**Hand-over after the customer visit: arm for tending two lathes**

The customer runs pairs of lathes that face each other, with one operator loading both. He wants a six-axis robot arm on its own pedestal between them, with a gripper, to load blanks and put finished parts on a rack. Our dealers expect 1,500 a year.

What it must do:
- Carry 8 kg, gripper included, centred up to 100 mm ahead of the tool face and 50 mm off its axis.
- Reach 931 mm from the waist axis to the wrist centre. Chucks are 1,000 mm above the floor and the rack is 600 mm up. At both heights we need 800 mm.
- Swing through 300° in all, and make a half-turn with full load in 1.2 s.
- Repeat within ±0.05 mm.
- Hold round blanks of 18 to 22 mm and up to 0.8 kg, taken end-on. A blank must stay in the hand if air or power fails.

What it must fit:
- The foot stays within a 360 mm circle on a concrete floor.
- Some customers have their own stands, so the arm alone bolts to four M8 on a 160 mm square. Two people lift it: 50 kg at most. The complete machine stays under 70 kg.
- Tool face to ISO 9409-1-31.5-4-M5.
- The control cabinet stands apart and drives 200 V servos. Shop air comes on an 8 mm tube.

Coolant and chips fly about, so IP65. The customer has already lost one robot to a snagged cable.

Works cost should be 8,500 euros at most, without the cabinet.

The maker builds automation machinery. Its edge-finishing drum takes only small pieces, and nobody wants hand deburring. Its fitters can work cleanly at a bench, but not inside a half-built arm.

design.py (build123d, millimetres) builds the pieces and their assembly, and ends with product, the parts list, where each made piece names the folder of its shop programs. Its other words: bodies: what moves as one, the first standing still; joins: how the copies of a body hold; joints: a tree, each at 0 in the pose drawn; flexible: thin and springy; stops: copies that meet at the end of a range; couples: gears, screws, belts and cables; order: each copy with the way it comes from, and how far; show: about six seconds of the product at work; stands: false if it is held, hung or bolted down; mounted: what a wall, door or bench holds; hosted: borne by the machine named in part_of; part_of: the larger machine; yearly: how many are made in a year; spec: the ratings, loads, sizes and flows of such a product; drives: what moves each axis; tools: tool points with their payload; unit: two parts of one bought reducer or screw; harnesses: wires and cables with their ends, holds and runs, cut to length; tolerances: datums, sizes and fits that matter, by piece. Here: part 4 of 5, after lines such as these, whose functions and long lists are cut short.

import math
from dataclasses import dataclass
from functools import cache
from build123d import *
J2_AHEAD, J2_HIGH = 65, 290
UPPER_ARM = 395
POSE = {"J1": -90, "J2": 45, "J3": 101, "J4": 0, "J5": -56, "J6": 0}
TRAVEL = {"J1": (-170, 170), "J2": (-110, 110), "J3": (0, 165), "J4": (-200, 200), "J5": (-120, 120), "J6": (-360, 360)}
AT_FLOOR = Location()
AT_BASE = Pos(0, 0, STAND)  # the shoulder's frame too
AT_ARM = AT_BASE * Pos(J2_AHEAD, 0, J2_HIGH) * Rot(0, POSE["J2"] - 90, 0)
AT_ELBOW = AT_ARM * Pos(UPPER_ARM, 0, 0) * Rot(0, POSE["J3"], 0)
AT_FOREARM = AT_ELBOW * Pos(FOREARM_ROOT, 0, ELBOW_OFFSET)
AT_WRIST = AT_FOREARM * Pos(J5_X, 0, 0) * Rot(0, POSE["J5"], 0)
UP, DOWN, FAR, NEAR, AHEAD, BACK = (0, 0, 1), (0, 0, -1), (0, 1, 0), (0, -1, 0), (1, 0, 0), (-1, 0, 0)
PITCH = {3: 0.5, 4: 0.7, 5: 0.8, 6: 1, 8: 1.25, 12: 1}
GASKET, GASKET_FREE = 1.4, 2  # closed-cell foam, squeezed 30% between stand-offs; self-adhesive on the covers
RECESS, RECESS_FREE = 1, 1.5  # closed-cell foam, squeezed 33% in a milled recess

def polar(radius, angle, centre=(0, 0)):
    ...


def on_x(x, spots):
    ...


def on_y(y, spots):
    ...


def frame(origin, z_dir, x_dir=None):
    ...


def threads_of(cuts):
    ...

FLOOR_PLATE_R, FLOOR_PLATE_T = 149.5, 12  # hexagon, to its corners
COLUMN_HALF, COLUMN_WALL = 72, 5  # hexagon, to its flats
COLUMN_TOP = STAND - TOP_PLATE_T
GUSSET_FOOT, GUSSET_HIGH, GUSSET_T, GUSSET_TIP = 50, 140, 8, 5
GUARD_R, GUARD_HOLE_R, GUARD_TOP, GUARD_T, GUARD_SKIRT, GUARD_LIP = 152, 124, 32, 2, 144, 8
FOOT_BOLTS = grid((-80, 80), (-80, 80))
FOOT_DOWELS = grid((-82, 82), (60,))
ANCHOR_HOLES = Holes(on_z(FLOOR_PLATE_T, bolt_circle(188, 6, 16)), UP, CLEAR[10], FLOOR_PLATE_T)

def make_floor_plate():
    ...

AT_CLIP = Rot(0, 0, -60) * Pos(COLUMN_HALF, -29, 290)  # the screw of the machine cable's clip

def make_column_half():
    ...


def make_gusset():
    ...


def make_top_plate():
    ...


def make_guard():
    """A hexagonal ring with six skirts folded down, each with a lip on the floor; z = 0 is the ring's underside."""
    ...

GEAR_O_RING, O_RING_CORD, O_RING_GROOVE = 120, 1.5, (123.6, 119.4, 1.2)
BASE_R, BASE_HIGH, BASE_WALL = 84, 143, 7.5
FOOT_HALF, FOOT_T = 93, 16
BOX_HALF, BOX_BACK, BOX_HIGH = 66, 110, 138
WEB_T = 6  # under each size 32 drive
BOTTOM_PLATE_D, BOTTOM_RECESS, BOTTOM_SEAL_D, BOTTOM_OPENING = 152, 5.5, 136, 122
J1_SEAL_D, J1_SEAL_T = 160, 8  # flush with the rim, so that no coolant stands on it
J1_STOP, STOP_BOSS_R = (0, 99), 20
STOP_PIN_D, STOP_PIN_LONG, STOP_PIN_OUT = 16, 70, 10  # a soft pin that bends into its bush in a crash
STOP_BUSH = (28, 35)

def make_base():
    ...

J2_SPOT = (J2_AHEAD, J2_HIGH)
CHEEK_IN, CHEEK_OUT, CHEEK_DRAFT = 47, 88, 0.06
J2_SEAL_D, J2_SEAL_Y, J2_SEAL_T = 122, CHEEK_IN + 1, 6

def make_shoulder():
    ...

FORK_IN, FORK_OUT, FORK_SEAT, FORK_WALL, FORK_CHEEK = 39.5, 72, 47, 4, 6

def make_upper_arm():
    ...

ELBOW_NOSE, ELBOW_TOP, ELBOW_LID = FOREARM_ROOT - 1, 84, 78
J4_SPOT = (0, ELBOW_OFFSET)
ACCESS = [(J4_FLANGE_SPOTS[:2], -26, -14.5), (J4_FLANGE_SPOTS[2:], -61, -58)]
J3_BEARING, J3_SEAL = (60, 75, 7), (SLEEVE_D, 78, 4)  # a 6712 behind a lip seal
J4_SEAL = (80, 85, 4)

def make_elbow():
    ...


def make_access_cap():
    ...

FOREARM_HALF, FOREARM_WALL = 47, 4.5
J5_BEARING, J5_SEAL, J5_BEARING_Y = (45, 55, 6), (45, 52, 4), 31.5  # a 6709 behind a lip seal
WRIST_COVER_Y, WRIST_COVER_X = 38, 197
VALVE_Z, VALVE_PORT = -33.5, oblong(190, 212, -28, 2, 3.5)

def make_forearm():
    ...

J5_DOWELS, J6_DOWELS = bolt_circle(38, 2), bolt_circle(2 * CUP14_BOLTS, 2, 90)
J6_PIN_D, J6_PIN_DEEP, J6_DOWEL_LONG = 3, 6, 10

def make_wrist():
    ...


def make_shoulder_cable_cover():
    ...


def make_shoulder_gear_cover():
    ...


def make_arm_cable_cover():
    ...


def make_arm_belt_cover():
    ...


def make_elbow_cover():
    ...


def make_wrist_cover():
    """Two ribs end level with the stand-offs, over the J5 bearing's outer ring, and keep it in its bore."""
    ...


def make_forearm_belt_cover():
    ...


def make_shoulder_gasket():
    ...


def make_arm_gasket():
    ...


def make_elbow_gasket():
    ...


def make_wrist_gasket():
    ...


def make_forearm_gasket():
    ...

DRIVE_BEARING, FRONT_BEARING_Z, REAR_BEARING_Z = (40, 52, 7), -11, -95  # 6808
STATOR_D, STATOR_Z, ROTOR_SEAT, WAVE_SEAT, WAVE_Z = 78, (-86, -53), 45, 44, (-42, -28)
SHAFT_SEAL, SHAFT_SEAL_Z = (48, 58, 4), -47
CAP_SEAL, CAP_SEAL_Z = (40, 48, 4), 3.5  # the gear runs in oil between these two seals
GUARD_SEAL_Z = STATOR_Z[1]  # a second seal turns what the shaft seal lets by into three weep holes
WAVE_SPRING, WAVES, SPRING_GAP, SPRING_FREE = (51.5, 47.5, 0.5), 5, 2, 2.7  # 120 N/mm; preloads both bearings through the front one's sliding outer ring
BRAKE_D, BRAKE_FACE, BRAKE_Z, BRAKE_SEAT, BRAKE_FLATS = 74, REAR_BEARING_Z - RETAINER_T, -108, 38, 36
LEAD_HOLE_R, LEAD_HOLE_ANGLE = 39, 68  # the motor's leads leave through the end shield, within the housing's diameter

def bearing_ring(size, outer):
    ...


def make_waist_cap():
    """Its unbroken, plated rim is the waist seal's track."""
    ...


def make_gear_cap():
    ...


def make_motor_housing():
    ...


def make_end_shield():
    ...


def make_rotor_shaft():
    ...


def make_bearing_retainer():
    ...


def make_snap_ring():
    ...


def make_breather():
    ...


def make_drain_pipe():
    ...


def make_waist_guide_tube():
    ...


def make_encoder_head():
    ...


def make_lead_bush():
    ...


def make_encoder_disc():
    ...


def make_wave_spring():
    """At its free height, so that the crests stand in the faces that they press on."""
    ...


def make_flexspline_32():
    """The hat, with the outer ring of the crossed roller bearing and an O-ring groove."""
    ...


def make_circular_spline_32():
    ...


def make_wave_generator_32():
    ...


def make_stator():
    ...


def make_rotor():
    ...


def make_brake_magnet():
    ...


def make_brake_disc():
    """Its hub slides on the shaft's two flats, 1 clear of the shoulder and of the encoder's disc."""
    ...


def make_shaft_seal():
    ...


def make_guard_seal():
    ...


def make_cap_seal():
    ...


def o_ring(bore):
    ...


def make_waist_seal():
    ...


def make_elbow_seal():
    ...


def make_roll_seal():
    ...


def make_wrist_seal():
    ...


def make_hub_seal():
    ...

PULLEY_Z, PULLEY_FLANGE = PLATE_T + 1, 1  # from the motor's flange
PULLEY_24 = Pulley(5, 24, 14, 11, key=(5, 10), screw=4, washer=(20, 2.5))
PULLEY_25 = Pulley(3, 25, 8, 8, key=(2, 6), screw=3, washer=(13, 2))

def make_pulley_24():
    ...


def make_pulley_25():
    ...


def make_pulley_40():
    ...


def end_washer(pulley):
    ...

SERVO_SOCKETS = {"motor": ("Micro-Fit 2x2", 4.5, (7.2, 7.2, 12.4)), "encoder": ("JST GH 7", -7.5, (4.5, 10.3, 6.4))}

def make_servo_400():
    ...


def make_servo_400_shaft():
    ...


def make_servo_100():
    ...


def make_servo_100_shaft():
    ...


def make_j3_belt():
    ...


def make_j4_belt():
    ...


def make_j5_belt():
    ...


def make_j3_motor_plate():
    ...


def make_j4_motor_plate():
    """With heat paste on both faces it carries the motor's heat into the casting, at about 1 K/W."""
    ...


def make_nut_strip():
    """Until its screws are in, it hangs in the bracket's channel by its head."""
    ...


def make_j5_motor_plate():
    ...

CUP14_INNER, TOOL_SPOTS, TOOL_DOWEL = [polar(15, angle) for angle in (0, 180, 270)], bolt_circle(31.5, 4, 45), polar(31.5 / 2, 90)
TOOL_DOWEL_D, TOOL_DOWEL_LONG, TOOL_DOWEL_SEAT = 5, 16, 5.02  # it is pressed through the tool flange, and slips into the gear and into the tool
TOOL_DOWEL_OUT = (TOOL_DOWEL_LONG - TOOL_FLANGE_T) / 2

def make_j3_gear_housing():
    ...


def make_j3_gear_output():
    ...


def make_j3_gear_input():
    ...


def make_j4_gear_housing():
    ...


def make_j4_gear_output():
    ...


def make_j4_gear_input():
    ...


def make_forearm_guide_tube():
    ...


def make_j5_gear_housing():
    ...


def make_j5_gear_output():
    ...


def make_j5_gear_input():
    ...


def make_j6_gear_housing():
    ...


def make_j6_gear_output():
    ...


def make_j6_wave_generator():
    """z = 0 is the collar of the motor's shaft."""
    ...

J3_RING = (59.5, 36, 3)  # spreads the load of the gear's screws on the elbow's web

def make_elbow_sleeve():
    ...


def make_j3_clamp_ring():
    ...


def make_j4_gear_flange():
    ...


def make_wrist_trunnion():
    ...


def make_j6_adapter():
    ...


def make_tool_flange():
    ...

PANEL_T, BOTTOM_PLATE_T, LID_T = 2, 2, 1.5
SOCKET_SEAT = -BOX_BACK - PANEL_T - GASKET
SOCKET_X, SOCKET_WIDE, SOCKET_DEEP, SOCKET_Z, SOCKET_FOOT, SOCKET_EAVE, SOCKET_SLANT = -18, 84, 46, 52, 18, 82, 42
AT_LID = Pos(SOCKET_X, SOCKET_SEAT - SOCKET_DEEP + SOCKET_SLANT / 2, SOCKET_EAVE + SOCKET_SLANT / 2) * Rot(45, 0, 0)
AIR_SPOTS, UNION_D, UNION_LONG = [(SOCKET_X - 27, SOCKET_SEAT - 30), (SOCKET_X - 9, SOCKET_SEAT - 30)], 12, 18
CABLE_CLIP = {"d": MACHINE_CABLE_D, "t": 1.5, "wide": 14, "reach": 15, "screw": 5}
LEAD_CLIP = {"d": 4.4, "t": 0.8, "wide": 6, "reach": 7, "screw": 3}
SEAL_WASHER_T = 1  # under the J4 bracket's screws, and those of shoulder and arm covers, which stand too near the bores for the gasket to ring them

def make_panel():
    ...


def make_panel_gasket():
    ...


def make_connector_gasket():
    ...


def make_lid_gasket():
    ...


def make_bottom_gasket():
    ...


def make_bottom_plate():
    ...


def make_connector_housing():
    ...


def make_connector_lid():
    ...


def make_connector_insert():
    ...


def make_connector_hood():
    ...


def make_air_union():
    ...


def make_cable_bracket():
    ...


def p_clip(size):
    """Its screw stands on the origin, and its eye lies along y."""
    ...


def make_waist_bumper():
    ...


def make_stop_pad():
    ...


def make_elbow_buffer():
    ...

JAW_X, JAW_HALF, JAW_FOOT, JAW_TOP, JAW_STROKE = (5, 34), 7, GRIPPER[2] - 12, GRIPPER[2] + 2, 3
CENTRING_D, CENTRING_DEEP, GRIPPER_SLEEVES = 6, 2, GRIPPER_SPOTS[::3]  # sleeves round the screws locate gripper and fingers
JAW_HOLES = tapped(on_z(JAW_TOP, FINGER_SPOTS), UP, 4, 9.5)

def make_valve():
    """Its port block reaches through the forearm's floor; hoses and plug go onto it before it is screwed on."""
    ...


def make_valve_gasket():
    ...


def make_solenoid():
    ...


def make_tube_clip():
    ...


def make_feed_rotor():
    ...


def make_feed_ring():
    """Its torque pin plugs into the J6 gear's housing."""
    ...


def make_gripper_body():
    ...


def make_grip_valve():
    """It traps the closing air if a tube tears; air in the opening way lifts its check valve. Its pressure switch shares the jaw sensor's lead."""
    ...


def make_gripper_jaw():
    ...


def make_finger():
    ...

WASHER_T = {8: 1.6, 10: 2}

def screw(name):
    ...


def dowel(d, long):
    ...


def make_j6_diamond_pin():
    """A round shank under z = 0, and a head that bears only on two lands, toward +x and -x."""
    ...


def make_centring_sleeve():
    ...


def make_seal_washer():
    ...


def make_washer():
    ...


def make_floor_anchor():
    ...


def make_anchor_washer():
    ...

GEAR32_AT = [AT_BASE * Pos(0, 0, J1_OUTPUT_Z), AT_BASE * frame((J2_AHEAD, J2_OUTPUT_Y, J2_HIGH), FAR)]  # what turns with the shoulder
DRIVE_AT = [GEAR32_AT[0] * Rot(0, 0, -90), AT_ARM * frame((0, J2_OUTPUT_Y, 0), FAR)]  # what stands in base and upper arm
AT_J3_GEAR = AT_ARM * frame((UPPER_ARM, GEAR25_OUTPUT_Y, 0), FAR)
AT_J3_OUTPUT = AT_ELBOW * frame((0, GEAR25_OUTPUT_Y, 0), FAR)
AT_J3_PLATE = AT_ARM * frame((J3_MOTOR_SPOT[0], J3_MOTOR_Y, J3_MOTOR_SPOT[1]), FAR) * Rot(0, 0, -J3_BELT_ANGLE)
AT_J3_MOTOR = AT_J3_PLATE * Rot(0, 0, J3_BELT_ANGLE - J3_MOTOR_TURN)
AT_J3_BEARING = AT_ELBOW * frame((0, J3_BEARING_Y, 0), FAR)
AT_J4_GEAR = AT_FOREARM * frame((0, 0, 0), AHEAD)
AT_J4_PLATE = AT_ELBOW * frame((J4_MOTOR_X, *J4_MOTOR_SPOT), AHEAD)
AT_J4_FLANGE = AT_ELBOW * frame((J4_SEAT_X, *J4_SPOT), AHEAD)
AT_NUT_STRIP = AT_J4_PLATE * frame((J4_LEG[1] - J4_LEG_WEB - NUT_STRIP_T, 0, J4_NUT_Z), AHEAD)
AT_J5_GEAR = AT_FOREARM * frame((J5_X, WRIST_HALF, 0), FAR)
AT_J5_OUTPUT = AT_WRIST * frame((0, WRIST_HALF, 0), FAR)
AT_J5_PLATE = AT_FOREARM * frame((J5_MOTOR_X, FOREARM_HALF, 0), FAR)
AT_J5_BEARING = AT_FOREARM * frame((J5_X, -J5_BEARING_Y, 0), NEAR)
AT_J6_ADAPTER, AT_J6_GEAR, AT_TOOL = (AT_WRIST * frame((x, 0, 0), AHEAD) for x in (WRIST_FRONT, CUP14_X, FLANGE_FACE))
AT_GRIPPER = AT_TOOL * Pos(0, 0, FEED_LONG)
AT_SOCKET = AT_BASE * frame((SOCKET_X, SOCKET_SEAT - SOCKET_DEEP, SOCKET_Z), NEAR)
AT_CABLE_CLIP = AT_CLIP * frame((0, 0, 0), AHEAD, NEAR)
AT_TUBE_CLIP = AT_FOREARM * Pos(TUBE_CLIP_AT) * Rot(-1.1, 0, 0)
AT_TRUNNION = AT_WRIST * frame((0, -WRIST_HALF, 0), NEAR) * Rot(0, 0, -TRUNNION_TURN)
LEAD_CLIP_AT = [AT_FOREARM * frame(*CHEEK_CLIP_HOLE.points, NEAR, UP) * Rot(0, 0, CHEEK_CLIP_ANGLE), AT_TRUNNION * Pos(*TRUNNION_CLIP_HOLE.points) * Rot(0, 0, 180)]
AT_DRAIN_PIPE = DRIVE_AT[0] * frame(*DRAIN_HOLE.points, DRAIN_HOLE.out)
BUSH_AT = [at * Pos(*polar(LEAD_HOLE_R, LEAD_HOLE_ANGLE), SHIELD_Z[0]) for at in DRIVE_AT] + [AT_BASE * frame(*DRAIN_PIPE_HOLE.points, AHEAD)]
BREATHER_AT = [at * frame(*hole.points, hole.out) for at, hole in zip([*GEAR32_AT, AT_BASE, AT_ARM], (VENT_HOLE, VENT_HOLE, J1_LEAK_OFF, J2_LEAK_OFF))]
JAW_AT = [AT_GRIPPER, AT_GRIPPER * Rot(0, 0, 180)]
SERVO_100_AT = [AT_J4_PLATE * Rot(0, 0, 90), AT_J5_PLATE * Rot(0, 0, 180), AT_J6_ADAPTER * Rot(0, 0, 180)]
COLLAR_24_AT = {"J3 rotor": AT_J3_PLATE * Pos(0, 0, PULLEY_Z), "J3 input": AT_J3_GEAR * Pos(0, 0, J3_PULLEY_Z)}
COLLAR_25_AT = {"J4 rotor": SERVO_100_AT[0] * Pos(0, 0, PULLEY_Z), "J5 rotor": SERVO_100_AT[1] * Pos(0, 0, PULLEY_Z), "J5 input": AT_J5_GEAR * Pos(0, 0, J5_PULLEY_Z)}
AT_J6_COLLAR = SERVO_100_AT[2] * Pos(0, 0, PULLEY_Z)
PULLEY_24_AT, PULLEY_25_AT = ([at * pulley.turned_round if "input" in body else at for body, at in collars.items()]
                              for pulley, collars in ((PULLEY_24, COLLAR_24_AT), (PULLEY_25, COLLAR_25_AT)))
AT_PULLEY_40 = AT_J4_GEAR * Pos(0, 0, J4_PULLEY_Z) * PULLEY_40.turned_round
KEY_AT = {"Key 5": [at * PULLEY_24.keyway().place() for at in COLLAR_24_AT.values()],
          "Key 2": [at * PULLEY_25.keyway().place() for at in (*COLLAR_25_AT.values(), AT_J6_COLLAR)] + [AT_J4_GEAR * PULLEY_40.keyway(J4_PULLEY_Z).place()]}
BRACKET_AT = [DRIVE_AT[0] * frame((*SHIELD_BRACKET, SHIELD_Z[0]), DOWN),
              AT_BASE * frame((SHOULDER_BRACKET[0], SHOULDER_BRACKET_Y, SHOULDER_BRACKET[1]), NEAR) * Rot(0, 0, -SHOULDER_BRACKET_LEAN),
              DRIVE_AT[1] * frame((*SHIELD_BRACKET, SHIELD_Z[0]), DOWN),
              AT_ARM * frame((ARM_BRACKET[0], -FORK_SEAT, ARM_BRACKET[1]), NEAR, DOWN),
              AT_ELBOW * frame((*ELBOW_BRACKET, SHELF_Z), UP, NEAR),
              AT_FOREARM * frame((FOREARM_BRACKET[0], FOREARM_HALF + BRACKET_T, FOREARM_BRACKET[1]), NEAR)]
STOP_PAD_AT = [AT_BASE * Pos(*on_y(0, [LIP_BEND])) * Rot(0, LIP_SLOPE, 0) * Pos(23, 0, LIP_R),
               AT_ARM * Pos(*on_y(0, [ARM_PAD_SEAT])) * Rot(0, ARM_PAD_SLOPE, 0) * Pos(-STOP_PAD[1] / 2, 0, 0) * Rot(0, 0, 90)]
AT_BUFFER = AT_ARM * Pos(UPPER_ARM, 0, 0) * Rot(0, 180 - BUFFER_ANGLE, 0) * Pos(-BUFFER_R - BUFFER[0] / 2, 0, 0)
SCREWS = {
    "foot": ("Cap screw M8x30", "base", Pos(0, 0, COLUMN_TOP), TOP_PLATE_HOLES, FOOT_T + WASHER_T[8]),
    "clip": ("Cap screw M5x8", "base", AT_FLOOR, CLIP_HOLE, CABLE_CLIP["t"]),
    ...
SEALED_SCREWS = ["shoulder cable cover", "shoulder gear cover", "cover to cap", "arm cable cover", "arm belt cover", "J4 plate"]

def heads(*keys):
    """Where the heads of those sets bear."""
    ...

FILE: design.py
def screws(name):
    """Every copy of that screw, in its place."""
    return copies(screw(name), heads(*[key for key, row in SCREWS.items() if row[0] == name]))


def screw_copies(key):
    size = SCREWS[key][0]
    owners = [name for name, row in SCREWS.items() if row[0] == size for _ in row[3].points]
    return [f"{size}-{k}" for k, owner in enumerate(owners, 1) if owner == key]


def seal_washers(*keys):
    owners = [key for key in SEALED_SCREWS for _ in SCREWS[key][3].points]
    return [f"Seal washer-{k}" for k, owner in enumerate(owners, 1) if owner in keys]


def copies(piece, places):
    return [place * piece for place in places]


def spot(at, *point):
    return [round(v, 3) for v in (at * Pos(*point)).position]


def way(at, direction):
    return [round(v, 6) for v in ((at * Pos(*direction)).position - at.position).normalized()]


if __name__ == "__main__":
    drive_bearings = [at * Pos(0, 0, z) for at in DRIVE_AT for z in (FRONT_BEARING_Z, REAR_BEARING_Z)]
    assembly = Compound(children=[
        AT_FLOOR * make_floor_plate(),  # Floor plate-1
        *copies(make_column_half(), [AT_FLOOR, Rot(0, 0, 180)]),  # Column half
        *copies(make_gusset(), [Rot(0, 0, 60 * k) * frame((COLUMN_HALF, GUSSET_T / 2, FLOOR_PLATE_T), NEAR) for k in range(6)]),  # Gusset
        Pos(0, 0, GUARD_TOP - GUARD_T) * make_guard(),  # Guard-1
        Pos(0, 0, COLUMN_TOP) * make_top_plate(),  # Top plate-1
        AT_CABLE_CLIP * p_clip(CABLE_CLIP),  # Cable clip-1
        *copies(make_anchor_washer(), [Pos(point) for point in ANCHOR_HOLES.points]),  # Anchor washer
        *copies(make_floor_anchor(), [Pos(point) * Pos(0, 0, WASHER_T[10]) for point in ANCHOR_HOLES.points]),  # Floor anchor
        *copies(dowel(8, 20), [Pos(x, y, COLUMN_TOP) for x, y in FOOT_DOWELS]),  # Foot dowel
        *copies(make_washer(), [AT_BASE * Pos(x, y, FOOT_T) for x, y in FOOT_BOLTS]),  # Washer
        AT_BASE * make_base(),  # Base-1
        AT_BASE * Pos(0, 0, BOTTOM_RECESS) * make_bottom_gasket(),  # Bottom gasket-1
        AT_BASE * Pos(0, 0, BOTTOM_RECESS - BOTTOM_PLATE_T) * make_bottom_plate(),  # Bottom plate-1
        AT_BASE * frame((0, RECESS - BOX_BACK, 0), NEAR) * make_panel_gasket(),  # Panel gasket-1
        AT_BASE * frame((0, -BOX_BACK, 0), NEAR) * make_panel(),  # Panel-1
        AT_BASE * frame((0, SOCKET_SEAT + GASKET, 0), NEAR) * make_connector_gasket(),  # Connector gasket-1
        AT_BASE * make_connector_housing(),  # Connector housing-1
        AT_BASE * AT_LID * make_lid_gasket(),  # Lid gasket-1
        AT_BASE * AT_LID * Pos(0, 0, GASKET) * make_connector_lid(),  # Connector lid-1
        AT_SOCKET * make_connector_insert(),  # Connector insert-1
        AT_SOCKET * make_connector_hood(),  # Connector hood-1
        *copies(make_air_union(), [AT_BASE * Pos(x, y, SOCKET_FOOT) for x, y in AIR_SPOTS]),  # Air union
        AT_BASE * Pos(0, 0, BASE_HIGH - J1_SEAL_T) * make_waist_seal(),  # Waist seal-1
        AT_BASE * Pos(*J1_STOP, BASE_HIGH + STOP_PIN_OUT - STOP_PIN_LONG) * dowel(STOP_PIN_D, STOP_PIN_LONG),  # Stop pin-1
        AT_BASE * Pos(*J1_STOP, BASE_HIGH - STOP_BUSH[1]) * make_waist_bumper(),  # Waist bumper-1
        *copies(make_flexspline_32(), GEAR32_AT),  # Flexspline 32
        *copies(make_circular_spline_32(), DRIVE_AT),  # Circular spline 32
        *copies(make_wave_generator_32(), DRIVE_AT),  # Wave generator 32
        GEAR32_AT[0] * make_waist_cap(),  # Waist cap-1
        GEAR32_AT[1] * make_gear_cap(),  # Gear cap-1
        *copies(make_cap_seal(), [at * frame((0, 0, CAP_SEAL_Z), DOWN) for at in GEAR32_AT]),  # Cap seal
        *copies(o_ring(GEAR_O_RING), [at * Pos(0, 0, -O_RING_GROOVE[2] / 2) for at in GEAR32_AT]),  # O ring
        *copies(make_motor_housing(), DRIVE_AT),  # Motor housing
        *copies(make_shaft_seal(), [at * Pos(0, 0, SHAFT_SEAL_Z) for at in DRIVE_AT]),  # Shaft seal
        *copies(make_guard_seal(), [at * Pos(0, 0, GUARD_SEAL_Z) for at in DRIVE_AT]),  # Guard seal
        *copies(make_breather(), BREATHER_AT),  # Breather
        AT_DRAIN_PIPE * make_drain_pipe(),  # Drain pipe-1
        *copies(make_stator(), DRIVE_AT),  # Stator
        *copies(make_rotor(), DRIVE_AT),  # Rotor
        *copies(make_rotor_shaft(), DRIVE_AT),  # Rotor shaft
        *copies(bearing_ring(DRIVE_BEARING, False), drive_bearings),  # Shaft bearing inner
        *copies(bearing_ring(DRIVE_BEARING, True), drive_bearings),  # Shaft bearing outer
        *copies(make_wave_spring(), [at * Pos(0, 0, FRONT_BEARING_Z + DRIVE_BEARING[2] + SPRING_GAP / 2) for at in GEAR32_AT]),  # Wave spring
        *copies(make_end_shield(), DRIVE_AT),  # End shield
        *copies(make_snap_ring(), [at * Pos(0, 0, REAR_BEARING_Z) for at in DRIVE_AT]),  # Snap ring
        *copies(make_bearing_retainer(), [at * Pos(0, 0, BRAKE_FACE) for at in DRIVE_AT]),  # Bearing retainer
        *copies(make_lead_bush(), BUSH_AT),  # Lead bush
        *copies(make_brake_magnet(), DRIVE_AT),  # Brake magnet
        *copies(make_brake_disc(), DRIVE_AT),  # Brake disc
        *copies(make_encoder_disc(), DRIVE_AT),  # Encoder disc
        *copies(make_encoder_head(), DRIVE_AT),  # Encoder head
        GEAR32_AT[0] * make_waist_guide_tube(),  # Waist guide tube-1
        *copies(make_cable_bracket(), BRACKET_AT),  # Cable bracket
        AT_BASE * make_shoulder(),  # Shoulder-1
        *copies(make_stop_pad(), STOP_PAD_AT),  # Stop pad
        *copies(make_hub_seal(), [AT_BASE * frame((J2_AHEAD, out[1] * J2_SEAL_Y, J2_HIGH), out) for out in (NEAR, FAR)]),  # Hub seal
        *copies(make_shoulder_gasket(), [AT_BASE * frame((0, y, 0), NEAR) for y in (-CHEEK_OUT, CHEEK_OUT + GASKET_FREE)]),  # Shoulder gasket
        AT_BASE * frame((0, -CHEEK_OUT - GASKET, 0), NEAR) * make_shoulder_cable_cover(),  # Shoulder cable cover-1
        AT_BASE * frame((0, CHEEK_OUT + GASKET, 0), FAR) * make_shoulder_gear_cover(),  # Shoulder gear cover-1
        *copies(make_seal_washer(), [at * Pos(0, 0, -SEAL_WASHER_T) for at in heads(*SEALED_SCREWS)]),  # Seal washer
        AT_ARM * make_upper_arm(),  # Upper arm-1
        AT_BUFFER * make_elbow_buffer(),  # Elbow buffer-1
        *copies(make_arm_gasket(), [AT_ARM * frame((0, y, 0), NEAR) for y in (-FORK_OUT, FORK_OUT + GASKET_FREE)]),  # Arm gasket
        AT_ARM * frame((0, -FORK_OUT - GASKET, 0), NEAR) * make_arm_cable_cover(),  # Arm cable cover-1
        AT_ARM * frame((0, FORK_OUT + GASKET, 0), FAR) * make_arm_belt_cover(),  # Arm belt cover-1
        AT_J3_MOTOR * make_servo_400(),  # Servo 400-1
        AT_J3_PLATE * make_servo_400_shaft(),  # Servo 400 shaft-1
        AT_J3_PLATE * make_j3_motor_plate(),  # J3 motor plate-1
        *copies(make_pulley_24(), PULLEY_24_AT),  # Pulley 24
        *copies(PULLEY_24.keyway().key(), KEY_AT["Key 5"]),  # Key 5
        *copies(end_washer(PULLEY_24), [at * Pos(0, 0, PULLEY_24.long) for at in COLLAR_24_AT.values()]),  # End washer 20
        PULLEY_24_AT[0] * make_j3_belt(),  # J3 belt-1
        AT_J3_GEAR * make_j3_gear_housing(),  # J3 gear housing-1
        AT_J3_GEAR * make_j3_gear_input(),  # J3 gear input-1
        AT_J3_OUTPUT * make_j3_gear_output(),  # J3 gear output-1
        AT_J3_OUTPUT * Pos(0, 0, -WEB_T - J3_RING[2]) * make_j3_clamp_ring(),  # J3 clamp ring-1
        AT_ARM * frame((UPPER_ARM, -FORK_SEAT, 0), NEAR) * make_elbow_sleeve(),  # Elbow sleeve-1
        AT_J3_BEARING * bearing_ring(J3_BEARING, False),  # Elbow bearing inner-1
        AT_J3_BEARING * bearing_ring(J3_BEARING, True),  # Elbow bearing outer-1
        AT_J3_BEARING * Rot(180, 0, 0) * make_elbow_seal(),  # Elbow seal-1
        AT_ELBOW * make_elbow(),  # Elbow-1
        *copies(make_access_cap(), [AT_ELBOW * frame(point, BACK) for spots, _, seat in ACCESS for point in on_x(seat, spots)]),  # Access cap
        AT_ELBOW * Pos(0, 0, ELBOW_LID) * make_elbow_gasket(),  # Elbow gasket-1
        AT_ELBOW * Pos(0, 0, ELBOW_LID + GASKET) * make_elbow_cover(),  # Elbow cover-1
        *copies(make_servo_100(), SERVO_100_AT),  # Servo 100
        *copies(make_servo_100_shaft(), SERVO_100_AT),  # Servo 100 shaft
        *copies(make_pulley_25(), PULLEY_25_AT),  # Pulley 25
        *copies(PULLEY_25.keyway().key(), KEY_AT["Key 2"]),  # Key 2
        *copies(end_washer(PULLEY_25), [at * Pos(0, 0, PULLEY_25.long) for at in COLLAR_25_AT.values()]),  # End washer 13

        AT_J4_PLATE * make_j4_motor_plate(),  # J4 motor plate-1
        AT_NUT_STRIP * make_nut_strip(),  # Nut strip-1
        AT_ELBOW * frame((ELBOW_NOSE - J4_SEAL[2], *J4_SPOT), AHEAD) * make_roll_seal(),  # Roll seal-1
        AT_J4_PLATE * Pos(0, 0, PULLEY_Z) * make_j4_belt(),  # J4 belt-1
        AT_PULLEY_40 * make_pulley_40(),  # Pulley 40-1
        AT_J4_FLANGE * make_j4_gear_flange(),  # J4 gear flange-1
        AT_J4_GEAR * make_j4_gear_housing(),  # J4 gear housing-1
        AT_J4_GEAR * make_j4_gear_input(),  # J4 gear input-1
        AT_J4_GEAR * make_j4_gear_output(),  # J4 gear output-1
        AT_J4_GEAR * make_forearm_guide_tube(),  # Forearm guide tube-1
        AT_FOREARM * make_forearm(),  # Forearm-1
        AT_FOREARM * frame((0, -WRIST_COVER_Y, 0), NEAR) * make_wrist_gasket(),  # Wrist gasket-1
        AT_FOREARM * frame((0, -WRIST_COVER_Y - GASKET, 0), NEAR) * make_wrist_cover(),  # Wrist cover-1
        AT_FOREARM * frame((0, FOREARM_HALF, 0), FAR) * make_forearm_gasket(),  # Forearm gasket-1
        AT_FOREARM * frame((0, FOREARM_HALF + GASKET, 0), FAR) * make_forearm_belt_cover(),  # Forearm belt cover-1
        AT_FOREARM * Pos(0, 0, VALVE_Z - GASKET) * make_valve_gasket(),  # Valve gasket-1
        AT_FOREARM * make_valve(),  # Valve-1
        AT_FOREARM * make_solenoid(),  # Solenoid-1
        AT_TUBE_CLIP * make_tube_clip(),  # Tube clip-1
        *copies(p_clip(LEAD_CLIP), LEAD_CLIP_AT),  # Lead clip
        AT_J5_PLATE * make_j5_motor_plate(),  # J5 motor plate-1
        AT_J5_PLATE * Pos(0, 0, PULLEY_Z) * make_j5_belt(),  # J5 belt-1
        AT_J5_GEAR * make_j5_gear_housing(),  # J5 gear housing-1
        AT_J5_GEAR * make_j5_gear_input(),  # J5 gear input-1
        AT_J5_OUTPUT * make_j5_gear_output(),  # J5 gear output-1
        AT_J5_BEARING * bearing_ring(J5_BEARING, False),  # Wrist bearing inner-1
        AT_J5_BEARING * bearing_ring(J5_BEARING, True),  # Wrist bearing outer-1
        AT_J5_BEARING * Rot(180, 0, 0) * make_wrist_seal(),  # Wrist seal-1
        AT_WRIST * make_wrist(),  # Wrist-1
        *copies(dowel(4, 10), [AT_J5_OUTPUT * Pos(x, y, -3.5) for x, y in J5_DOWELS]),  # J5 dowel
        AT_J6_ADAPTER * Pos(*J6_DOWELS[0], -J6_PIN_DEEP) * dowel(J6_PIN_D, J6_DOWEL_LONG),  # J6 dowel-1
        AT_J6_ADAPTER * Pos(*J6_DOWELS[1], 0) * make_j6_diamond_pin(),  # J6 diamond pin-1
        AT_TRUNNION * make_wrist_trunnion(),  # Wrist trunnion-1
        AT_J6_ADAPTER * make_j6_adapter(),  # J6 adapter-1
        AT_J6_GEAR * make_j6_gear_housing(),  # J6 gear housing-1
        AT_J6_COLLAR * make_j6_wave_generator(),  # J6 wave generator-1
        AT_J6_GEAR * make_j6_gear_output(),  # J6 gear output-1
        AT_J6_GEAR * make_tool_flange(),  # Tool flange-1
        AT_J6_GEAR * Pos(*TOOL_DOWEL, -TOOL_DOWEL_OUT) * dowel(TOOL_DOWEL_D, TOOL_DOWEL_LONG),  # Dowel-1
        AT_TOOL * make_feed_rotor(),  # Feed rotor-1
        AT_TOOL * make_feed_ring(),  # Feed ring-1
        AT_GRIPPER * make_gripper_body(),  # Gripper body-1
        AT_GRIPPER * make_grip_valve(),  # Grip valve-1
        *copies(make_gripper_jaw(), JAW_AT),  # Gripper jaw
        *copies(make_finger(), [at * Pos(0, 0, JAW_TOP) for at in JAW_AT]),  # Finger
        *copies(make_centring_sleeve(), [AT_GRIPPER * Pos(x, y) for x, y in GRIPPER_SLEEVES] + [at * Pos(point) for at in JAW_AT for point in JAW_HOLES.points]),  # Centring sleeve
        *screws("Button screw M3x6"),  # Button screw M3x6
        *screws("Button screw M3x8"),  # Button screw M3x8
        *screws("Button screw M4x6"),  # Button screw M4x6
        *screws("Button screw M4x8"),  # Button screw M4x8
        *screws("Button screw M4x10"),  # Button screw M4x10
        *screws("Cap screw M3x10"),  # Cap screw M3x10
        *screws("Cap screw M3x16"),  # Cap screw M3x16
        *screws("Cap screw M3x20"),  # Cap screw M3x20
        *screws("Cap screw M3x35"),  # Cap screw M3x35
        *screws("Cap screw M4x10"),  # Cap screw M4x10
        *screws("Cap screw M4x12"),  # Cap screw M4x12
        *screws("Cap screw M4x16"),  # Cap screw M4x16
        *screws("Cap screw M4x35"),  # Cap screw M4x35
        *screws("Cap screw M5x8"),  # Cap screw M5x8
        *screws("Cap screw M5x12"),  # Cap screw M5x12
        *screws("Cap screw M5x16"),  # Cap screw M5x16
        *screws("Cap screw M5x25"),  # Cap screw M5x25
        *screws("Cap screw M5x35"),  # Cap screw M5x35
        *screws("Cap screw M5x40"),  # Cap screw M5x40
        *screws("Cap screw M6x20"),  # Cap screw M6x20
        *screws("Cap screw M8x30"),  # Cap screw M8x30
        *screws("Countersunk screw M3x10"),  # Countersunk screw M3x10
        *screws("Countersunk screw M3x16"),  # Countersunk screw M3x16
        *screws("Countersunk screw M4x10"),  # Countersunk screw M4x10
        *screws("Set screw M3x4"),  # Set screw M3x4
        *screws("Set screw M5x5"),  # Set screw M5x5
        *screws("Set screw M6x6"),  # Set screw M6x6
    ])

# ---------------------------------------------------------------- the product
WHITE, WHITE_PLASTIC, YELLOW = "#e6e4dc paint", "#e6e4dc plastic", "#f2b50f paint"
SCREW_FINISH = {SCREWS[key][0]: "zinc steel" for key in ("foot", "clip", "lid")}
CAST = "aluminium A356"  # the foundry solution treats, quenches and ages it to T6 before it is machined
BAR, STEEL, SHEET, STRONG_SHEET, FOAM = "aluminium 6061-T6", "mild steel S235", "steel DC01", "structural steel S355", "foam"
# Motors, gears and the large seals are robot makers' types: catalogue frames and ratings, with lengths and bolt circles to order
GEAR_32 = "strain wave reducer, hat type size 32, 100:1, oil-lubricated for 7000 rpm, with sealed crossed roller bearing"
GEAR_J3 = "strain wave reducer, cup type size 25, 100:1, sealed and oil-filled for 7500 rpm, with input shaft and crossed roller bearing"
GEAR_J4 = "strain wave reducer, hollow shaft size 17, 50:1, with crossed roller bearing"
GEAR_J5 = "strain wave reducer, flat size 17, 80:1, with input shaft and crossed roller bearing"
GEAR_J6 = "strain wave reducer, high-torque cup type size 14, 50:1, 7 N m rated and 23 peak, with crossed roller bearing"
FRAMELESS = "frameless AC servo motor 200 V 750 W, 78 x 33, 2.2 N m"
BRAKE = "spring-applied ring brake 24 V 9 W, 3 N m"
ENCODER = "hollow kit encoder 5 V, 23 bit absolute, with batteryless multi-turn counter and RS-485"
MOTOR_400 = "AC servo motor 200 V 400 W, 60 square, 1.3 N m, with 24 V brake and batteryless absolute encoder"
MOTOR_100 = "AC servo motor 200 V 100 W, 40 square, 0.32 N m, with 24 V brake and batteryless absolute encoder"
CONNECTOR = "heavy-duty connector set: housing, latched hood and mixed insert, 26 power contacts at 4.2 pitch walled off from 60 signal contacts at 2.5"
VALVE = "bistable 5/2 solenoid valve 24 V 1 W on a sub-base with inlet check valve and hand signal socket"
FEED = "rotary feed-through for ISO 9409-1-31.5, 2 air and 4 signal ways"
HAND = "parallel gripper with a double-acting air cylinder, 6 mm a jaw, 340 N, of which its closing spring keeps 90 without air, with jaw sensor, and a pilot-operated check valve and pressure switch on its closing port"


def made(name, material, finish, cuts=()):
    return {name: {"folder": name.lower().replace(" ", "_"), "material": material, "finish": finish, **({"threads": threads_of(cuts)} if threads_of(cuts) else {})}}


def bought(name, what, finish, grams, cuts=(), material="steel"):
    return {name: {"bought": what, "finish": finish, "material": material, "grams": grams, **({"threads": threads_of(cuts)} if cuts else {})}}


def screwed_in(name, what, finish, grams, material, d, tip, cuts=()):
    """A bought piece whose own thread runs from its origin to z = tip."""
    thread = {"male": True, "d": d, "pitch": PITCH[d], "from": [0, 0, 0], "to": [0, 0, tip]}
    return {name: {"bought": what, "finish": finish, "material": material, "grams": grams, "threads": [thread, *threads_of(cuts)]}}


def numbered(name, *numbers):
    return [f"{name}-{n}" for n in numbers]


def each(n, *names):
    return [f"{name}-{n}" for name in names]


def put(names, at, direction, travel):
    return {"put": [names] if isinstance(names, str) else names, "from": way(at, direction), "travel": travel}


def fasten(key, travel=60):
    _, _, at, holes, _ = SCREWS[key]
    return put(screw_copies(key), at, holes.out, travel)


def sideways(names, spots, lift):
    """Steps for upright copies that come in from the side and then drop by lift."""
    return [{"put": [name], "path": [[0, 0, lift], [x, y, 0]]} for name, (x, y, *_) in zip(names, spots)]


def group(name, first, *steps):
    return {"group": name, "steps": [{"put": first}, *steps]}


def hinge(name, on, moves, at, axis=UP):
    limits = {"range": [end - POSE[name] for end in TRAVEL[name]]} if name in TRAVEL else {}
    return {"name": name, "type": "hinge", "on": on, "moves": moves, "at": spot(at, 0, 0, 0), "axis": way(at, axis), **limits}


ANCHORS = numbered("Floor anchor", *range(1, 7))
ACCESS_CAPS = numbered("Access cap", 1, 2, 3, 4)
J6_PINS = each(1, "J6 dowel", "J6 diamond pin")
CAPS = {1: "Waist cap-1", 2: "Gear cap-1"}


def drive_still(n):
    return each(n, "Circular spline 32", "Motor housing", "Shaft seal", "Guard seal", "Stator", "End shield", "Bearing retainer", "Lead bush", "Brake magnet",
                "Encoder head") + [f"Shaft bearing outer-{2 * n}"]


def drive_rotor(n):
    return each(n, "Rotor shaft", "Rotor", "Wave generator 32", "Snap ring", "Brake disc", "Encoder disc") + numbered("Shaft bearing inner", 2 * n - 1, 2 * n)


def drive_output(n):
    return each(n, "Flexspline 32", "Cap seal", "O ring", "Wave spring", "Breather") + [CAPS[n], f"Shaft bearing outer-{2 * n - 1}"]


def drive_joins(n):
    return [[f"Stator-{n}", f"Motor housing-{n}", "glue"], *[[seal, f"Motor housing-{n}", "press"] for seal in each(n, "Shaft seal", "Guard seal")],
            [f"Cap seal-{n}", CAPS[n], "press"], [f"Lead bush-{n}", f"End shield-{n}", "press"], [f"Snap ring-{n}", f"Rotor shaft-{n}", "snap"],
            [f"Circular spline 32-{n}", f"Motor housing-{n}", "glue"],  # screwed, with a flange sealant that keeps the oil in
            *[[name, f"Rotor shaft-{n}", "press"] for name in each(n, "Rotor", "Wave generator 32") + numbered("Shaft bearing inner", 2 * n - 1, 2 * n)]]


def drive_groups(n, *last):
    """All that is pressed goes on while the shaft's other end can be backed up; a mandrel in its bore leads the rotor into the stator."""
    at = DRIVE_AT[n - 1]
    front, rear = (each(k, "Shaft bearing inner", "Shaft bearing outer") for k in (2 * n - 1, 2 * n))
    return [group(f"J{n} shaft", [f"Rotor shaft-{n}"], put(f"Rotor-{n}", at, DOWN, 70)),
            group(f"J{n} cap", [CAPS[n]], put(f"Cap seal-{n}", at, DOWN, 20), put(f"Breather-{n}", at, UP, 20)),
            group(f"J{n} drive", [f"Motor housing-{n}"],
                  put(f"Guard seal-{n}", at, DOWN, 50), put(f"Stator-{n}", at, DOWN, 50), put(f"@J{n} shaft", at, DOWN, 100), put(f"End shield-{n}", at, DOWN, 40),
                  fasten(f"J{n} shield"), put(f"Lead bush-{n}", at, DOWN, 20),
                  put(rear, at, DOWN, 40), put(f"Snap ring-{n}", at, DOWN, 30), put(f"Bearing retainer-{n}", at, DOWN, 30), fasten(f"J{n} retainer"),
                  put(f"Shaft seal-{n}", at, UP, 60), put(each(n, "Circular spline 32", "Flexspline 32", "Wave generator 32"), at, UP, 60), fasten(f"J{n} housing"),
                  put(front, at, UP, 20), put(f"Wave spring-{n}", at, UP, 20), put(f"O ring-{n}", at, UP, 10), put(f"@J{n} cap", at, UP, 20), fasten(f"J{n} cap"),
                  put(each(n, "Brake magnet", "Brake disc"), at, DOWN, 30), fasten(f"J{n} brake"),
                  put(f"Encoder disc-{n}", at, DOWN, 20), fasten(f"J{n} disc"), put(f"Encoder head-{n}", at, DOWN, 20), fasten(f"J{n} encoder"), *last)]


def along(name, at, *moves):
    """A step of several straight moves, (direction, length) each, from its place outward."""
    return {"put": [name], "path": [[v * long for v in way(at, direction)] for direction, long in moves]}


def key_in(name, n):
    return put(f"{name}-{n}", KEY_AT[name][n - 1], AHEAD, 50)


def pulley_on(body, pulley, washer):
    at = {**COLLAR_24_AT, **COLLAR_25_AT}[body]
    return [put(pulley, at, UP, 20), put(washer, at, UP, 10), fasten(f"{body} pulley")]


def motor_group(joint, motor, key, pulley, washer, at):
    return group(f"{joint} motor", motor, key, put(f"{joint} motor plate-1", at, UP, 60), fasten(f"{joint} motor"), *pulley_on(f"{joint} rotor", pulley, washer))


def cover_on(name, *keys):
    """The gasket is stuck to the cover first."""
    gasket, at, out = COVERS[name]
    washers = [put(seal_washers(*keys), at, out, 20)] if seal_washers(*keys) else []
    return [group(name.lower(), [f"{name}-1"], put(gasket, at, -Vector(out), 10)), put(f"@{name.lower()}", at, out, 30), *washers, *map(fasten, keys)]


COVERS = {"Shoulder cable cover": ("Shoulder gasket-1", AT_BASE, NEAR), "Shoulder gear cover": ("Shoulder gasket-2", AT_BASE, FAR),
          "Arm cable cover": ("Arm gasket-1", AT_ARM, NEAR), "Arm belt cover": ("Arm gasket-2", AT_ARM, FAR), "Elbow cover": ("Elbow gasket-1", AT_ELBOW, UP),
          "Wrist cover": ("Wrist gasket-1", AT_FOREARM, NEAR), "Forearm belt cover": ("Forearm gasket-1", AT_FOREARM, FAR)}
SEALED_FACES = [("J3 gear housing", "Upper arm"), ("J3 gear output", "Elbow"), ("Elbow sleeve", "Upper arm"), ("J4 gear output", "Forearm"), ("J5 gear housing", "Forearm"),
                ("J5 gear output", "Wrist"), ("Wrist trunnion", "Wrist"), ("J6 adapter", "Wrist"), ("J6 gear housing", "J6 adapter"), ("Waist cap", "Shoulder")]
BODIES = {
    "base": ["Floor plate-1", "Base-1", *drive_still(1)],
    "shoulder": each(1, "Shoulder", "Waist guide tube", "Stop pad", "Shoulder cable cover", "Shoulder gear cover") + drive_output(1) + drive_output(2)
    + numbered("Shoulder gasket", 1, 2) + numbered("Hub seal", 1, 2) + seal_washers(*SEALED_SCREWS[:3]) + ["Cable bracket-2"],
    "upper arm": each(1, "Upper arm", "Arm cable cover", "Arm belt cover", "Servo 400", "J3 motor plate", "J3 belt", "J3 gear housing", "Elbow sleeve", "Elbow bearing inner")
    + drive_still(2) + numbered("Arm gasket", 1, 2) + numbered("Cable bracket", 3, 4) + seal_washers(*SEALED_SCREWS[3:5]) + ["Stop pad-2", "Elbow buffer-1", "Breather-4"],
    "elbow": each(1, "Elbow", "Elbow gasket", "Elbow cover", "J3 gear output", "J3 clamp ring", "Elbow bearing outer", "Servo 100", "J4 motor plate", "J4 belt", "J4 gear flange",
                  "J4 gear housing", "Roll seal", "Elbow seal", "Nut strip") + ACCESS_CAPS + seal_washers("J4 plate") + ["Cable bracket-5"],
    "forearm": each(1, "Forearm", "J4 gear output", "Forearm guide tube", "Wrist gasket", "Wrist cover", "Forearm gasket", "Forearm belt cover", "Valve", "Solenoid", "Tube clip",
                    "Valve gasket", "J5 motor plate", "J5 belt", "J5 gear housing", "Wrist bearing outer", "Wrist seal", "Lead clip") + ["Servo 100-2", "Cable bracket-6"],
    "wrist": each(1, "Wrist", "J5 gear output", "Wrist trunnion", "Wrist bearing inner", "J6 adapter", "J6 gear housing", "Feed ring")
    + numbered("J5 dowel", 1, 2) + J6_PINS + ["Servo 100-3", "Lead clip-2"],
    "flange": each(1, "Tool flange", "J6 gear output", "Dowel", "Feed rotor", "Gripper body", "Grip valve") + numbered("Centring sleeve", 1, 2),
    "far jaw": each(1, "Gripper jaw", "Finger") + numbered("Centring sleeve", 3, 4),
    "near jaw": each(2, "Gripper jaw", "Finger") + numbered("Centring sleeve", 5, 6),
    "J1 rotor": drive_rotor(1),
    "J2 rotor": drive_rotor(2),
    "J3 input": ["J3 gear input-1", *each(2, "Pulley 24", "Key 5", "End washer 20")],
    "J3 rotor": each(1, "Servo 400 shaft", "Pulley 24", "Key 5", "End washer 20"),
    "J4 input": ["J4 gear input-1", "Pulley 40-1", "Key 2-5"],
    "J4 rotor": each(1, "Servo 100 shaft", "Pulley 25", "Key 2", "End washer 13"),
    "J5 input": ["J5 gear input-1", *each(3, "Pulley 25", "Key 2", "End washer 13")],
    "J5 rotor": each(2, "Servo 100 shaft", "Pulley 25", "Key 2", "End washer 13"),
    "J6 rotor": ["Servo 100 shaft-3", "J6 wave generator-1", "Key 2-4"],
}

ORDER = [
    *drive_groups(1, put("Waist guide tube-1", AT_BASE, UP, 130)),
    *drive_groups(2, fasten("J2 housing plug"), fasten("J2 oil plugs")),
    group("waist", ["Shoulder-1"], put("Stop pad-1", STOP_PAD_AT[0], UP, 180), put("@J1 drive", AT_BASE, DOWN, 30), fasten("J1 output", 130)),
    motor_group("J3", each(1, "Servo 400", "Servo 400 shaft"), key_in("Key 5", 1), "Pulley 24-1", "End washer 20-1", AT_J3_PLATE),
    motor_group("J4", each(1, "Servo 100", "Servo 100 shaft"), key_in("Key 2", 1), "Pulley 25-1", "End washer 13-1", AT_J4_PLATE),
    motor_group("J5", each(2, "Servo 100", "Servo 100 shaft"), key_in("Key 2", 2), "Pulley 25-2", "End washer 13-2", AT_J5_PLATE),
    group("J3 gear", each(1, "J3 gear housing", "J3 gear input", "J3 gear output"), key_in("Key 5", 2)),
    # The J5 gear is ordered with its dowels: its maker presses them into the bare output, on an anvil, before he closes the unit
    group("J5 gear", ["J5 gear output-1"], put(numbered("J5 dowel", 1, 2), AT_J5_GEAR, DOWN, 20),
          put(each(1, "J5 gear housing", "J5 gear input"), AT_J5_GEAR, UP, 30), key_in("Key 2", 3)),
    group("tool flange", ["Tool flange-1"], put("Dowel-1", AT_TOOL, UP, 20)),
    group("J6 motor", each(3, "Servo 100", "Servo 100 shaft"), key_in("Key 2", 4), put("J6 adapter-1", AT_TOOL, UP, 20), fasten("J6 motor")),
    group("J4 gear", each(1, "J4 gear housing", "J4 gear input", "J4 gear output"), put("Forearm guide tube-1", AT_FOREARM, AHEAD, 80),
          key_in("Key 2", 5), put("Pulley 40-1", AT_FOREARM, BACK, 25), fasten("J4 input pulley")),
    group("forearm", ["Forearm-1"],
          put("@J4 gear", AT_FOREARM, BACK, 20), fasten("J4 output", 80), put("J4 gear flange-1", AT_FOREARM, BACK, 50), fasten("J4 gear"),
          fasten("plug"), fasten("J5 datum"), fasten("scallops"),
          put("Wrist-1", AT_FOREARM, AHEAD, 100), put("@J5 gear", AT_FOREARM, FAR, 40), fasten("J5 gear"), fasten("J5 output", 90),
          put("Wrist seal-1", AT_FOREARM, NEAR, 30), put(each(1, "Wrist bearing inner", "Wrist bearing outer"), AT_FOREARM, NEAR, 30),
          put("Wrist trunnion-1", AT_FOREARM, NEAR, 30), fasten("trunnion"),
          put(J6_PINS, AT_TOOL, UP, 20), put("@J6 motor", AT_TOOL, UP, 100),
          put(each(1, "J6 gear housing", "J6 gear output", "J6 wave generator"), AT_TOOL, UP, 30), fasten("J6 gear"),
          put("@tool flange", AT_TOOL, UP, 20), fasten("flange"),
          put("@J5 motor", AT_FOREARM, FAR, 110), put("J5 belt-1", AT_FOREARM, FAR, 20), *pulley_on("J5 input", "Pulley 25-3", "End washer 13-3"), fasten("J5 plate"),
          put("Cable bracket-6", AT_FOREARM, FAR, 50), fasten("forearm bracket"), fasten("forearm earth")),
    # The J4 belt is hung on the gear's pulley; the motor, held 2 high, slides its own into the loop and is let down
    group("elbow", ["Elbow-1"], put(each(1, "Elbow bearing inner", "Elbow bearing outer"), AT_ARM, NEAR, 20), put("Elbow seal-1", AT_ARM, NEAR, 20),
          put("Roll seal-1", AT_ELBOW, AHEAD, 20), put("@forearm", AT_ELBOW, AHEAD, 80), fasten("J4 flange", 230), put(ACCESS_CAPS, AT_ELBOW, BACK, 30),
          along("J4 belt-1", AT_ELBOW, (BACK, 14), (UP, 100)), along("@J4 motor", AT_ELBOW, (UP, 2), (BACK, 15), (UP, 110)),
          put("Nut strip-1", AT_ELBOW, UP, 110), put(seal_washers("J4 plate"), AT_ELBOW, FAR, 20), fasten("J4 plate"), fasten("elbow earth", 80)),
    group("panel", ["Panel-1"], put("Connector gasket-1", AT_BASE, NEAR, 20), put("Connector housing-1", AT_BASE, NEAR, 20), fasten("connector"),
          put("Connector insert-1", AT_BASE, NEAR, 20), put(numbered("Air union", 1, 2), AT_BASE, DOWN, 30)),
    group("pedestal", ["Floor plate-1"], put("Column half-1", AT_FLOOR, UP, 20), put("Column half-2", AT_FLOOR, FAR, 160), put(numbered("Gusset", *range(1, 7)), AT_FLOOR, UP, 460),
          put("Guard-1", AT_FLOOR, UP, 460), put("Top plate-1", AT_FLOOR, UP, 20), put(numbered("Foot dowel", 1, 2), AT_FLOOR, UP, 20),
          *sideways(numbered("Anchor washer", *range(1, 7)), ANCHOR_HOLES.points, 60), *sideways(ANCHORS, ANCHOR_HOLES.points, 80),
          put("Cable clip-1", AT_CLIP, AHEAD, 30), fasten("clip")),
    group("upper arm", ["Upper arm-1"], put("Stop pad-2", STOP_PAD_AT[1], UP, 40), put("Elbow buffer-1", AT_BUFFER, UP, 60), put("Breather-4", AT_ARM, BACK, 20),
          fasten("fork plug"), fasten("J3 datum"), fasten("arm earth")),
    {"put": ["Base-1"]},
    put("Waist seal-1", AT_BASE, UP, 30), put("Stop pin-1", AT_BASE, UP, 70), put("Waist bumper-1", AT_BASE, UP, 50), fasten("base earth"),
    put("@waist", AT_BASE, UP, 130), fasten("J1 spline", 120), put("Cable bracket-1", AT_BASE, DOWN, 60), fasten("J1 bracket"),
    put("Lead bush-3", AT_BASE, BACK, 20), put("Drain pipe-1", AT_BASE, BACK, 50), fasten("J1 drain"), put("Breather-3", AT_BASE, BACK, 20),
    put("@upper arm", AT_ARM, AHEAD, 170), put("Hub seal-2", AT_ARM, FAR, 50), put("@J2 drive", AT_ARM, FAR, 130), fasten("J2 output"), fasten("J2 spline", 150),
    put("Hub seal-1", AT_ARM, NEAR, 50), put(numbered("Cable bracket", 2, 3, 4), AT_ARM, NEAR, 90), fasten("J2 bracket", 90), fasten("shoulder bracket"), fasten("arm bracket"),
    fasten("shoulder earth"),
    put("@elbow", AT_ELBOW, AHEAD, 180), put("@J3 gear", AT_ARM, FAR, 60), fasten("J3 gear"), put("J3 clamp ring-1", AT_ARM, NEAR, 100), fasten("J3 output", 110),
    put("Elbow sleeve-1", AT_ARM, NEAR, 50), fasten("sleeve"),
    put("@J3 motor", AT_ARM, FAR, 130), put("J3 belt-1", AT_ARM, FAR, 20), *pulley_on("J3 input", "Pulley 24-2", "End washer 20-2"), fasten("J3 plate"),
    put(numbered("Lead clip", 1, 2), AT_FOREARM, NEAR, 20), fasten("cheek clip"), fasten("trunnion clip"), put("Cable bracket-5", AT_ELBOW, UP, 80), fasten("elbow bracket", 80),
    put("Valve gasket-1", AT_FOREARM, DOWN, 20), put(each(1, "Valve", "Solenoid"), AT_FOREARM, DOWN, 30), fasten("valve"),
    put("Panel gasket-1", AT_BASE, NEAR, 20), put("@panel", AT_BASE, NEAR, 40), fasten("panel"),
    put("Lid gasket-1", AT_BASE * AT_LID, UP, 20), put("Connector lid-1", AT_BASE * AT_LID, UP, 20), fasten("lid"),
    put("Bottom gasket-1", AT_BASE, DOWN, 20), put("Bottom plate-1", AT_BASE, DOWN, 20), fasten("bottom"),
    *cover_on("Shoulder cable cover", "shoulder cable cover"), *cover_on("Shoulder gear cover", "shoulder gear cover", "cover to cap"),
    *cover_on("Arm cable cover", "arm cable cover"), *cover_on("Arm belt cover", "arm belt cover"), *cover_on("Elbow cover", "elbow cover"),
    *cover_on("Wrist cover", "wrist cover"), *cover_on("Forearm belt cover", "forearm belt cover", "cover to gear"),
    put("@pedestal", AT_BASE, DOWN, 20),  # on site the pedestal is anchored first and the arm is lowered onto it
    *sideways(numbered("Washer", 1, 2, 3, 4), FOOT_BOLTS, 10), *sideways(screw_copies("foot"), FOOT_BOLTS, 40),
    put("Connector hood-1", AT_BASE, NEAR, 30),
    put(each(1, "Feed rotor", "Feed ring"), AT_TOOL, UP, 30), fasten("tool"), put(numbered("Centring sleeve", 1, 2), AT_TOOL, UP, 10),
    put(["Gripper body-1", "Grip valve-1", *numbered("Gripper jaw", 1, 2)], AT_TOOL, UP, 20), fasten("gripper", 70), put(numbered("Centring sleeve", 3, 4, 5, 6), AT_TOOL, UP, 10),
    put(numbered("Finger", 1, 2), AT_TOOL, UP, 20), fasten("far jaw"), fasten("near jaw"), put("Tube clip-1", AT_FOREARM, UP, 20),
]

# ---------------------------------------------------------------- wiring
# The controller stands in its own cabinet (200 to 230 V, 2 kVA), with the breaker, the fuses and the current limits, and feeds the arm through the machine cable:
#   motors     six inverter stages, 200 V three-phase with PE: J1 and J2 4.2 A, J3 2.6 A, J4 to J6 0.9 A; peaks of three times that, but J1 is held to 220 N m
#   brakes     24 V, one output an axis, 0.4 A each; without current they are shut
#   encoders   5 V, 0.1 A each; supply and RS-485 are the two pairs of a screened star quad (J6: two wires and a screened pair), whose drain has a contact at each end
#   earth      an AWG18 core to a screw on base, shoulder, upper arm, elbow and forearm; each motor has an AWG20 core too, 0.06 ohm at the wrist
#   hand       15 user wires to the valve's base: 24 V, 0.5 A, for the valve's coils, the jaw sensor and the grip's pressure switch, which stops the arm; two air tubes of 6 mm
#   stop       the two channels of stop button and door end in the cabinet, where they cut the inverters and the brake supply
# Through the joints the torsion-rated wires lie loose and greased, apart from the hoses, so that each twists over its whole free length.
# J2 is crossed in a sleeved coil round its axis, J5 in a sleeved loop on a drum. The hoses are of a soft grade, whose least bend radius is 15.
MOTOR_WIRE = {"J1": ("AWG20", 4.2), "J2": ("AWG20", 4.2), "J3": ("AWG22", 2.6), "J4": ("AWG26", 0.9), "J5": ("AWG26", 0.9), "J6": ("AWG26", 0.9)}
PHASES = [("U", "red"), ("V", "white"), ("W", "black")]
BRAKE_PAIR = [("brake 24V", "yellow"), ("brake 0V", "blue")]
ENCODER_CORES = [("+5V", "orange"), ("GND", "grey"), ("A", "violet"), ("B", "brown"), ("screen", "bare")]
EARTHED = ["shoulder", "arm", "elbow", "forearm"]
USER_WIRES, CONTACTS = 15, 86
INLINE_PLUGS = {"J1 motor": ("Base-1", "Mini-Fit 2x2", AT_BASE, (49, -76, 66), UP), "J1 brake": ("Base-1", "Micro-Fit 2", AT_BASE, (52, -76, 46), UP),
                "J2 motor": ("Upper arm-1", "Mini-Fit 2x2", AT_ARM, (88, 4, -32), AHEAD), "J2 brake": ("Upper arm-1", "Micro-Fit 2", AT_ARM, (104, 4, -30), AHEAD)}
FEED_OUTLET = (1, 0, -0.3)  # leans back, clear of the tubes that turn with the gripper
TIE_OFF = 12.5  # from the middle of a bracket's tongue to that of the bundle


def end(on, by, at, point, out, row=None, **more):
    return {"on": on, "by": by, "at": spot(at, *point), "out": way(at, out), **({"row": way(at, row)} if row else {}), **more}


def hold(at, point, along, **how):
    return {**how, "at": spot(at, *point), "along": way(at, along)}


def led(at, *points):
    return [spot(at, *point) for point in points]


def hose(size, start, finish, colour):
    return {"kind": f"{colour} PU hose {size}", "d": int(size[0]), "from": start, "to": finish}


def axis_wires(joint):
    """(plug, its pin, net, wire, amps) of an axis's motor and brake. A servo's brake shares the encoder's plug."""
    size, amps = MOTOR_WIRE[joint]
    plug, first = ("brake", 1) if f"{joint} brake" in INLINE_PLUGS else ("encoder", len(ENCODER_CORES) + 1)
    return [*[("motor", pin, net, f"{size} PTFE flex 600 V {colour}", amps) for pin, (net, colour) in enumerate(PHASES, 1)],
            ("motor", 4, "PE", "AWG20 PTFE flex 600 V green-yellow", 0),
            *[(plug, pin, net, f"AWG26 PTFE flex 600 V {colour}", 0.4) for pin, (net, colour) in enumerate(BRAKE_PAIR, first)]]


def arm_wires():
    """Every wire from the base's connector, whose contacts are taken in turn, and the earth's links from screw to screw."""
    earth = "AWG18 PTFE flex 600 V green-yellow"
    rows = [("PE", f"{link} earth.1", earth, 0) for link in ("base", EARTHED[0])]
    axes = [(f"{joint} {net}", f"{joint} {plug}.{pin}", *rest) for joint in MOTOR_WIRE for plug, pin, net, *rest in axis_wires(joint)]
    rows += sorted(axes, key=lambda row: "brake" in row[0])
    rows += [(f"hand {k}", f"hand.{k}", "AWG26 PTFE flex 600 V white", 0.5 if k < 3 else 0.05) for k in range(1, USER_WIRES + 1)]
    links = [["PE", f"{a} earth.1", f"{b} earth.1", earth, 0] for a, b in zip(EARTHED, EARTHED[1:])]
    return [[net, f"base.{pin}", *rest] for pin, (net, *rest) in enumerate(rows, 1)] + links


def encoder_cores(joint):
    """They take the connector's last contacts."""
    first = CONTACTS + 1 - (len(MOTOR_WIRE) - list(MOTOR_WIRE).index(joint)) * len(ENCODER_CORES)
    return [[f"{joint} {net}", str(first + k), str(k + 1), colour, 0.1 * (k < 2)] for k, (net, colour) in enumerate(ENCODER_CORES)]


def encoder_cable(joint):
    """The wrist's loop is too small for a quad: J6 has only its data pair in the screen."""
    kind, d, first = ("2x0.08 screened robot cable, a twisted pair", 1.5, 2) if joint == "J6" else ("4x0.08 screened robot cable, a star quad", 2.2, 0)
    return {"kind": f"{kind} in thin FEP", "d": d, "from": "base", "to": f"{joint} encoder", "cores": encoder_cores(joint)[first:]}


def j6_encoder_supply():
    return [[net, f"base.{contact}", f"J6 encoder.{pin}", f"AWG26 PTFE flex 600 V {colour}", amps] for net, contact, pin, colour, amps in encoder_cores("J6")[:2]]


def inline(name, out, **more):
    on, by, at, point, row = INLINE_PLUGS[name]
    return end(on, by, at, point, out, row, **more)


def leads(n, part, *via):
    """The leads that a frameless motor or its brake comes with, crimped into a plug."""
    at, name = DRIVE_AT[n - 1], f"J{n} {part}"
    unit = {"motor": end(f"Stator-{n}", "lead", at * Rot(0, 0, LEAD_HOLE_ANGLE), (STATOR_D / 2 - 1, 0, STATOR_Z[0]), DOWN, FAR, pitch=1.4),
            "brake": end(f"Brake magnet-{n}", "lead", at * Rot(0, 0, 30), (BRAKE_D / 2, 0, BRAKE_Z + 5), AHEAD, UP, pitch=1.5)}[part]
    return {"name": name, "after": screw_copies(f"J{n} bracket")[0],
            "ends": {"plug": inline(name, FAR, fitted_in_place=True), "unit": unit},
            "runs": [{"via": ["plug", *via, "unit"], "cover": "twisted"}],
            "wires": [[f"J{n} {net}", f"plug.{pin}", f"unit.{pin}", *rest] for owner, pin, net, *rest in axis_wires(f"J{n}") if owner == part]}


def braided(*via):
    return {"via": list(via), "cover": "braid"}


def earth_lug(link, out):
    _, _, at, holes, _ = SCREWS[f"{link} earth"]
    return end(*screw_copies(f"{link} earth"), "ring M4", at, *holes.points, out, holes.out)


def servo_ends(joint, motor, port):
    return {f"{joint} {name}": end(motor, plug, port, (offset, 0, 0), UP, FAR) for name, (plug, offset, _) in SERVO_SOCKETS.items()}


def wrist_loop():
    """Under the wrist cover, a U that rolls to and fro as the trunnion's drum takes up 40 to 280 degrees of it."""
    return led(AT_FOREARM, *on_y(-41.4, [(224, -24), (209, -16), (204, -3), (210, 12), (228, 19), (261, 16), (284, 17), (299, 11)]))


def shoulder_coil():
    """A helix round J2, in the near cheek, that winds from 0.8 to 1.4 turns as the arm swings back."""
    rows = [(52, -84), (49, -84), (47, -82), (45, -80), (44, -77), (43, -73), (43, -68), (43, -63), (42, -56)]
    return led(AT_BASE, *[point for k, (r, y) in enumerate(rows) for point in on_y(y, [polar(r, 45 * k - 30, J2_SPOT)])])


def waist_hoses():
    """Side by side along the base's floor, up through J1, and in a wide sweep under the deck."""
    return ["air fork", 496, *led(AT_BASE, (-16, -108, 66), (-9, -80, 38), (19, -44, 11), (8, -13, 16), (-3, 7, 48), (2, 6, 140), (8, 16, 172), (27, 20, 185), (68, -29, 182),
                                  (51, -63, 189)), "shoulder tie"]


def forearm_hoses():
    """Side by side and free through J3 and J4, to twist over that whole length."""
    return ["arm tie", 508, *led(AT_ARM, (360, -60, 10)), *led(AT_ELBOW, (-6, -30, -6), (14, -8, 22), (60, -6, 42)),
            *led(AT_FOREARM, (-60, 0, 3.5), (8, 0, 3.5), (140, -11, 25)), "valve fork"]
